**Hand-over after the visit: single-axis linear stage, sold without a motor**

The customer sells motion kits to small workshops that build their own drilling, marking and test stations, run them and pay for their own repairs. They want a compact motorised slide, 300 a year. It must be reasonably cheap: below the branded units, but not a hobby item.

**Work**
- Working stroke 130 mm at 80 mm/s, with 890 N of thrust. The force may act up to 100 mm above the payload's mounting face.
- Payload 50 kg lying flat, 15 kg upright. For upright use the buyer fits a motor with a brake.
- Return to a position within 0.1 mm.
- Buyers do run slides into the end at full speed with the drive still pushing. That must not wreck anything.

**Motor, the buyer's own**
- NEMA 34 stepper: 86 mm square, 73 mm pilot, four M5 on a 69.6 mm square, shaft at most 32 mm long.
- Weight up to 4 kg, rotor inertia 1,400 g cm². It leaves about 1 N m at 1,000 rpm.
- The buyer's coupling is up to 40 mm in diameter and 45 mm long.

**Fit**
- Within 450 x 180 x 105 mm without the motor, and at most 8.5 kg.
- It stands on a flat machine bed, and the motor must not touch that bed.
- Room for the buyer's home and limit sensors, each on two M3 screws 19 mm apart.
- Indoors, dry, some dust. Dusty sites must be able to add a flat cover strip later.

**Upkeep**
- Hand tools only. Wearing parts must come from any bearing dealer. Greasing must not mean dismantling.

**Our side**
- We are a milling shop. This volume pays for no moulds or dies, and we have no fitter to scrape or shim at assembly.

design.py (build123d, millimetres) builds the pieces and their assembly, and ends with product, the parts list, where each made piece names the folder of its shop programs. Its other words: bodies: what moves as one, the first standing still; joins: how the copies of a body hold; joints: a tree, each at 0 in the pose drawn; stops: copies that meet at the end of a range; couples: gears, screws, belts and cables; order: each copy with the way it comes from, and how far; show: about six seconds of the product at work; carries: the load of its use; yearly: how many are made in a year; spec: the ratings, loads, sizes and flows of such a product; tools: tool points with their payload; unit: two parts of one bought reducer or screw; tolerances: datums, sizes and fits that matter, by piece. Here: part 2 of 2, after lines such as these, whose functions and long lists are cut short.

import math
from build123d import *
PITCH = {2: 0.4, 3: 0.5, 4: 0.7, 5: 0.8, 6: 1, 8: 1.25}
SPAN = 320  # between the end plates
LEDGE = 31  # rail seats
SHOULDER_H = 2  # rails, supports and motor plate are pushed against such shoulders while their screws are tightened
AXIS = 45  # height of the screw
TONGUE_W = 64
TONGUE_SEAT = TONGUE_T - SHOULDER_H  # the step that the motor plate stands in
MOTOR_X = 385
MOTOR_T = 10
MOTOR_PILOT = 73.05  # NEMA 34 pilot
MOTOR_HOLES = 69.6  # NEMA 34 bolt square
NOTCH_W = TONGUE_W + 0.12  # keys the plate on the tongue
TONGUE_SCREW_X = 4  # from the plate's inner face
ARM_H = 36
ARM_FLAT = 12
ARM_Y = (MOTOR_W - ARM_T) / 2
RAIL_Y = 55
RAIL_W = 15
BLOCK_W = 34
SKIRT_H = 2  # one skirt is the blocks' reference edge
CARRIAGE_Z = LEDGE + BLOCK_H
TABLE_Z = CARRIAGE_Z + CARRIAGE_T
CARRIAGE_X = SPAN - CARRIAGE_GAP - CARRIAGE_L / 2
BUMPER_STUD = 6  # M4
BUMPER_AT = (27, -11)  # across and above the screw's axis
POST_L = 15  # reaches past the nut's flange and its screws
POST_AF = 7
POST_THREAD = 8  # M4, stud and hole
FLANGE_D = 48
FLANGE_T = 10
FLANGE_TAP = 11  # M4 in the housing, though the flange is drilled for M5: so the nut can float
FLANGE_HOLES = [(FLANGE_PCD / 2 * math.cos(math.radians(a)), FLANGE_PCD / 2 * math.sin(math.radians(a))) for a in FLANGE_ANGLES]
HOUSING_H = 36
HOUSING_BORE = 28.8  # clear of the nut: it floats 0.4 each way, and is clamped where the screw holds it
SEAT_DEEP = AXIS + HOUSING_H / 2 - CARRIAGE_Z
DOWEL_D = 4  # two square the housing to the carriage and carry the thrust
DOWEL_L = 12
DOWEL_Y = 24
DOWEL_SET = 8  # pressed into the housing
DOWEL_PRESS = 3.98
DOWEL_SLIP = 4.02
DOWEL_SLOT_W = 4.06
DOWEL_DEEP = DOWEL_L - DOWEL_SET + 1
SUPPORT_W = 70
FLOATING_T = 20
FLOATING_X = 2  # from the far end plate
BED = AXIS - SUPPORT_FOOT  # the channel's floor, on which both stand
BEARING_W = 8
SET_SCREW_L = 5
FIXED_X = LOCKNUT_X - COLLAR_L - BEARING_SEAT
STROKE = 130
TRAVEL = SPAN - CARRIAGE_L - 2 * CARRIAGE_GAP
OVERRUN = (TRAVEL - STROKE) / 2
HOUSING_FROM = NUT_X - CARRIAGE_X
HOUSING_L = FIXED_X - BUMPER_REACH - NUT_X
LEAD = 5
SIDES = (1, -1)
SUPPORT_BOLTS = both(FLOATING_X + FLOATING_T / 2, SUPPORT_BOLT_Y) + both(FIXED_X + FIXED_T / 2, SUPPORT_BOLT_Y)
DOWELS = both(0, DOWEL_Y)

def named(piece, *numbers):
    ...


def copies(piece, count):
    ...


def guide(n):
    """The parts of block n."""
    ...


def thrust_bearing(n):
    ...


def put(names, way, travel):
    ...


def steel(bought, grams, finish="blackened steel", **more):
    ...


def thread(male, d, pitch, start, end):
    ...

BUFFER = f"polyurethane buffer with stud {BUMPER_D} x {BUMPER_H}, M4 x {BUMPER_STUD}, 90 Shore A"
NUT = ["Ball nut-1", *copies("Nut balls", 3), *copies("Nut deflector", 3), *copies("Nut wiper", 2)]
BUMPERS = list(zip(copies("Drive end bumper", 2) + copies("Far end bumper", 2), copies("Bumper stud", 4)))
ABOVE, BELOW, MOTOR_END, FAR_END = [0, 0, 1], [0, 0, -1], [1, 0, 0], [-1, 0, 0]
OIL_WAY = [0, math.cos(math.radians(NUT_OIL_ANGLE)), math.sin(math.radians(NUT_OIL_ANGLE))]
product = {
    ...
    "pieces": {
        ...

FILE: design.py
        "Set screw": {"bought": f"set screw with brass tip M3 x {SET_SCREW_L}, socket 1.5, sold with the AK12", "material": "steel, 45H", "finish": "black steel", "grams": 0.2,
                      "threads": [thread(True, 3, PITCH[3], [0, 0, 0.9], [0, 0, SET_SCREW_L])]},
        "Dowel": {"bought": f"ISO2338 {DOWEL_D}x{DOWEL_L}"},
        "Bumper post": {"bought": f"male-female hexagon standoff M4 x {POST_L} + {POST_THREAD}, {POST_AF} across flats, brass", "material": "brass", "finish": "brass", "grams": 5.4,
                        "threads": [thread(True, 4, PITCH[4], [0, 0, -1.5 * PITCH[4]], [0, 0, -POST_THREAD]), thread(False, 4, PITCH[4], [0, 0, POST_L], [0, 0, POST_L - POST_THREAD])]},
        "Bumper stud": steel(BUFFER, 2.1, "zinc steel", threads=[thread(True, 4, PITCH[4], [0, 0, 0], [0, 0, -BUMPER_STUD])]),
        "Drive end bumper": {"bought": BUFFER, "material": "polyurethane rubber, 90 Shore A", "finish": "black rubber", "grams": 1.5},
        "Far end bumper": {"bought": BUFFER, "material": "polyurethane rubber, 90 Shore A", "finish": "black rubber", "grams": 1.5},
        "Rail screw": {"bought": "ISO4762 M4x16", "finish": "zinc steel"},
        "Carriage screw": {"bought": "ISO4762 M4x12", "finish": "zinc steel"},
        "Housing screw": {"bought": "ISO4762 M5x12", "finish": "zinc steel"},
        "Flange washer": steel("washer M4, ISO 7089", 0.3, "zinc steel"),
        "Flange screw": {"bought": "ISO4762 M4x20", "finish": "zinc steel"},
        "Support bolt": {"bought": "ISO4762 M8x40", "finish": "blackened steel"},
        "Base screw": {"bought": "ISO4762 M5x20", "finish": "zinc steel"},
        "Arm screw": {"bought": "ISO4762 M4x12", "finish": "zinc steel"},
        "Tongue screw": {"bought": "ISO7380 M4x10", "finish": "zinc steel"},
    },
    "bodies": {
        "frame": ["Base-1"],
        "screw": ["Ball screw-1", *copies("Spacer collar", 2), "Locknut-1", "Set screw-1", *copies("Thrust bearing inner ring", 2), "Tail bearing inner ring-1", "Circlip-1"],
        "carriage": ["Carriage-1", "Nut housing-1", *copies("Dowel", 2), *NUT, "Nut grease nipple-1", *(name for n in (1, 2, 3, 4) for name in guide(n)),
                     *copies("Carriage screw", 16), *copies("Housing screw", 4), *copies("Flange washer", 6), *copies("Flange screw", 6), *copies("Bumper post", 4), *(name for parts in BUMPERS for name in parts)],
    },
    "joins": [  # all socket screws, posts and studs go in with medium thread lock
        *[[pin, "Nut housing-1", "press"] for pin in copies("Dowel", 2)],
        ["Tail bearing inner ring-1", "Ball screw-1", "press"],
        ["Circlip-1", "Ball screw-1", "snap"],
    ],
    "joints": [
        {"name": "travel", "type": "slide", "on": "frame", "moves": "carriage", "at": [CARRIAGE_X, 0, CARRIAGE_Z], "axis": MOTOR_END, "range": [-TRAVEL, 0]},
        {"name": "screw", "type": "hinge", "on": "frame", "moves": "screw", "at": [FIXED_X + BEARING_W, 0, AXIS], "axis": MOTOR_END, "range": [0, TRAVEL * 360 / LEAD]},
    ],
    "couples": [{"follows": "travel", "drive": "screw", "ratio": -LEAD / 360, "between": ["Ball nut-1", "Ball screw-1"], "unit": True}],
    "stops": [
        {"joint": "travel", "at": 0, "between": ["Drive end bumper-1", "Fixed support-1"]},
        {"joint": "travel", "at": -TRAVEL, "between": ["Far end bumper-1", "Floating support-1"]},
    ],
    "order": [
        {"put": ["Base-1"]},
        put(copies("Rail", 2), ABOVE, 20),
        put(copies("Rail screw", 12), ABOVE, 30),
        *[put(guide(n), MOTOR_END, 160) for n in (1, 2, 3, 4)],
        put("Floating support-1", ABOVE, 30),
        put(named("Support bolt", 1, 2), ABOVE, 60),
        {"group": "fixed end", "steps": [  # the AK12 comes so from its maker
            {"put": ["Fixed support-1"]},
            put("Shaft seal-2", MOTOR_END, 15),
            put(thrust_bearing(2), FAR_END, 30),
            put(thrust_bearing(1), FAR_END, 20),
            put(["Bearing cover-1", "Shaft seal-1"], FAR_END, 15),
            put(copies("Cover screw", 4), FAR_END, 20),
        ]},
        {"group": "housing", "steps": [
            {"put": ["Nut housing-1"]},
            put(copies("Dowel", 2), ABOVE, 15),
            put(named("Bumper post", 1, 2), MOTOR_END, 15),
            put(named("Bumper post", 3, 4), FAR_END, 15),
            *[put(list(parts), MOTOR_END, 15) for parts in BUMPERS[:2]],
        ]},
        {"group": "screw set", "steps": [
            {"put": ["Ball screw-1", *NUT]},
            put("Nut grease nipple-1", OIL_WAY, 15),
            put("@housing", MOTOR_END, 180),
            put(named("Flange washer", 1, 4), FAR_END, 30),
            put(named("Flange screw", 1, 4), FAR_END, 30),  # only snug, so that the nut can still float
            *[put(list(parts), FAR_END, 15) for parts in BUMPERS[2:]],
            put("Spacer collar-1", MOTOR_END, 100),
            put("@fixed end", MOTOR_END, 100),
            put("Spacer collar-2", MOTOR_END, 75),
            put("Locknut-1", MOTOR_END, 65),
            put("Set screw-1", ABOVE, 15),
            put(["Tail bearing inner ring-1", "Tail bearing outer ring-1"], FAR_END, 20),
            put("Circlip-1", FAR_END, 10),
        ]},
        {"put": ["@screw set"], "path": [[15, 0, 0], [0, 0, 60]]},  # held by the fixed support and the housing: down, then along the land into the floating support
        put(named("Support bolt", 3, 4), ABOVE, 60),
        put("Carriage-1", ABOVE, 30),  # onto the dowels; the blocks are then slid under their holes
        put(copies("Carriage screw", 16), ABOVE, 30),
        put(copies("Housing screw", 4), ABOVE, 30),
        put(named("Flange washer", 2, 3, 5, 6), FAR_END, 60),
        put(named("Flange screw", 2, 3, 5, 6), FAR_END, 60),  # all six are tightened now, with the nut next to the fixed support
        put("Far end plate-1", ABOVE, 65),
        put("Drive end plate-1", MOTOR_END, 85),
        put(named("Base screw", *range(1, 9)), BELOW, 30),
        put("Motor plate-1", ABOVE, 60),  # the tongue's step and sides alone set it
        put(copies("Tongue screw", 2), BELOW, 20),
        put(copies("Bracket arm", 2), ABOVE, 40),  # each is drawn flat to the plate first, and screwed down where it then stands
        put(copies("Arm screw", 4), MOTOR_END, 30),
        put(named("Base screw", 9, 10), BELOW, 30),
    ],
    # All seats and shoulders of the base are cut in one set-up; the rails' shoulders are to be parallel within 0.02.
    "tolerances": {
        "Base": {"general": "ISO 2768-mK",
                 "datums": [[SPAN / 2, RAIL_Y, LEDGE], [SPAN / 2, RAIL_Y - RAIL_W / 2, LEDGE + SHOULDER_H / 2], [MOTOR_X, 0, TONGUE_SEAT + SHOULDER_H / 2]],
                 "features": [{"at": [SPAN / 2, -RAIL_Y, LEDGE], "place": 0.03}, {"at": [SPAN / 2, RAIL_W / 2 - RAIL_Y, LEDGE + SHOULDER_H / 2], "place": 0.03},
                              {"at": [FIXED_X, 0, BED], "place": 0.03},  # the seat of both supports
                              *({"at": [x, SUPPORT_W / 2, BED + SHOULDER_H / 2], "place": 0.03} for x, _ in SUPPORT_BOLTS[::2]),
                              {"at": [MOTOR_X + TONGUE_SCREW_X, 0, TONGUE_SEAT], "place": 0.03},
                              *({"at": [MOTOR_X, side * TONGUE_W / 2, TONGUE_SEAT / 2], "place": 0.03} for side in SIDES)]},
        "Carriage": {"general": "ISO 2768-mK", "datums": [[0, RAIL_Y, 0], [0, RAIL_Y + BLOCK_W / 2, -SKIRT_H / 2]],
                     "features": [{"at": [0, 0, SEAT_DEEP], "place": 0.03},
                                  {"at": [*DOWELS[0], SEAT_DEEP + DOWEL_DEEP / 2], "d": DOWEL_SLIP, "size": "H7", "position": 0.05},
                                  *({"at": [side * DOWEL_SLOT_W / 2, -DOWEL_Y, SEAT_DEEP + DOWEL_DEEP / 2], "place": 0.02} for side in SIDES)]},
        "Nut housing": {"general": "ISO 2768-mK", "datums": [[0, HOUSING_H / 2, HOUSING_L / 2], [FLANGE_D / 2, FLANGE_T, 0], [0, 0, HOUSING_L / 2]],
                        "features": [{"at": [0, 0, HOUSING_L / 2], "d": HOUSING_BORE, "size": "H9", "position": 0.05},
                                     *({"at": [x, y, FLANGE_TAP / 2], "d": 4, "position": 0.06} for x, y in FLANGE_HOLES),
                                     *({"at": [y, (HOUSING_H - DOWEL_SET) / 2, x - HOUSING_FROM], "d": DOWEL_PRESS, "size": "H7", "position": 0.04} for x, y in DOWELS)]},
        "Motor plate": {"general": "ISO 2768-mK", "datums": [[ARM_Y, MOTOR_HOLES / 2, MOTOR_T], [0, 0, MOTOR_T / 2]],
                        "features": [{"at": [0, 0, MOTOR_T / 2], "d": MOTOR_PILOT, "size": "H7"}, {"at": [ARM_Y, MOTOR_HOLES / 2, 0], "place": 0.05},
                                     {"at": [0, TONGUE_SEAT - AXIS, MOTOR_T / 2], "place": 0.03},
                                     *({"at": [side * NOTCH_W / 2, TONGUE_SEAT / 2 - AXIS, MOTOR_T / 2], "place": 0.03} for side in SIDES)]},
        "Bracket arm": {"general": "ISO 2768-mK", "datums": [[0, 0, ARM_H / 2]], "features": [{"at": [-ARM_FLAT, 0, 0], "place": 0.03}]},  # foot square to the end
    },
    # The payload is bolted across the two lips; its point is given on the table between them
    "tools": [{"on": "Carriage-1", "at": [CARRIAGE_X, 0, TABLE_Z], "payload_kg": 50}],
    "carries": [{"on": ["Carriage-1"], "newtons": 500}],
    "show": [
        {"move": {"screw": (OVERRUN + STROKE) * 360 / LEAD}, "seconds": 2.5},
        {"move": {"screw": (OVERRUN + STROKE / 2) * 360 / LEAD}, "seconds": 1.5},
        {"move": {"screw": OVERRUN * 360 / LEAD}, "seconds": 2},
    ],
    "spec": {
        "grams": 7500,
        "rpm": 960,
        "mates": [["Motor plate-1", "NEMA 34"]],  # shaft 32 long at most
        # No motor is sold with the stage. The rated thrust takes 0.9 N m; the buyer's driver is set to 2.5 N m at most, so that a slow stall stays under the 3.25 kN that the AK12 allows; running into the end can still exceed it
        "work": [{"drive": "screw", "by": "motor", "out": "travel", "travel": STROKE, "newtons": 890, "rated": 900}],
        "loads": [{"on": "Carriage-1", "newtons": 890, "way": FAR_END},
                  {"on": "Floating support-1", "newtons": 3200, "way": FAR_END, "at": [FLOATING_X + FLOATING_T, 0, AXIS + BUMPER_AT[1]]}],  # an overrun
    },
}
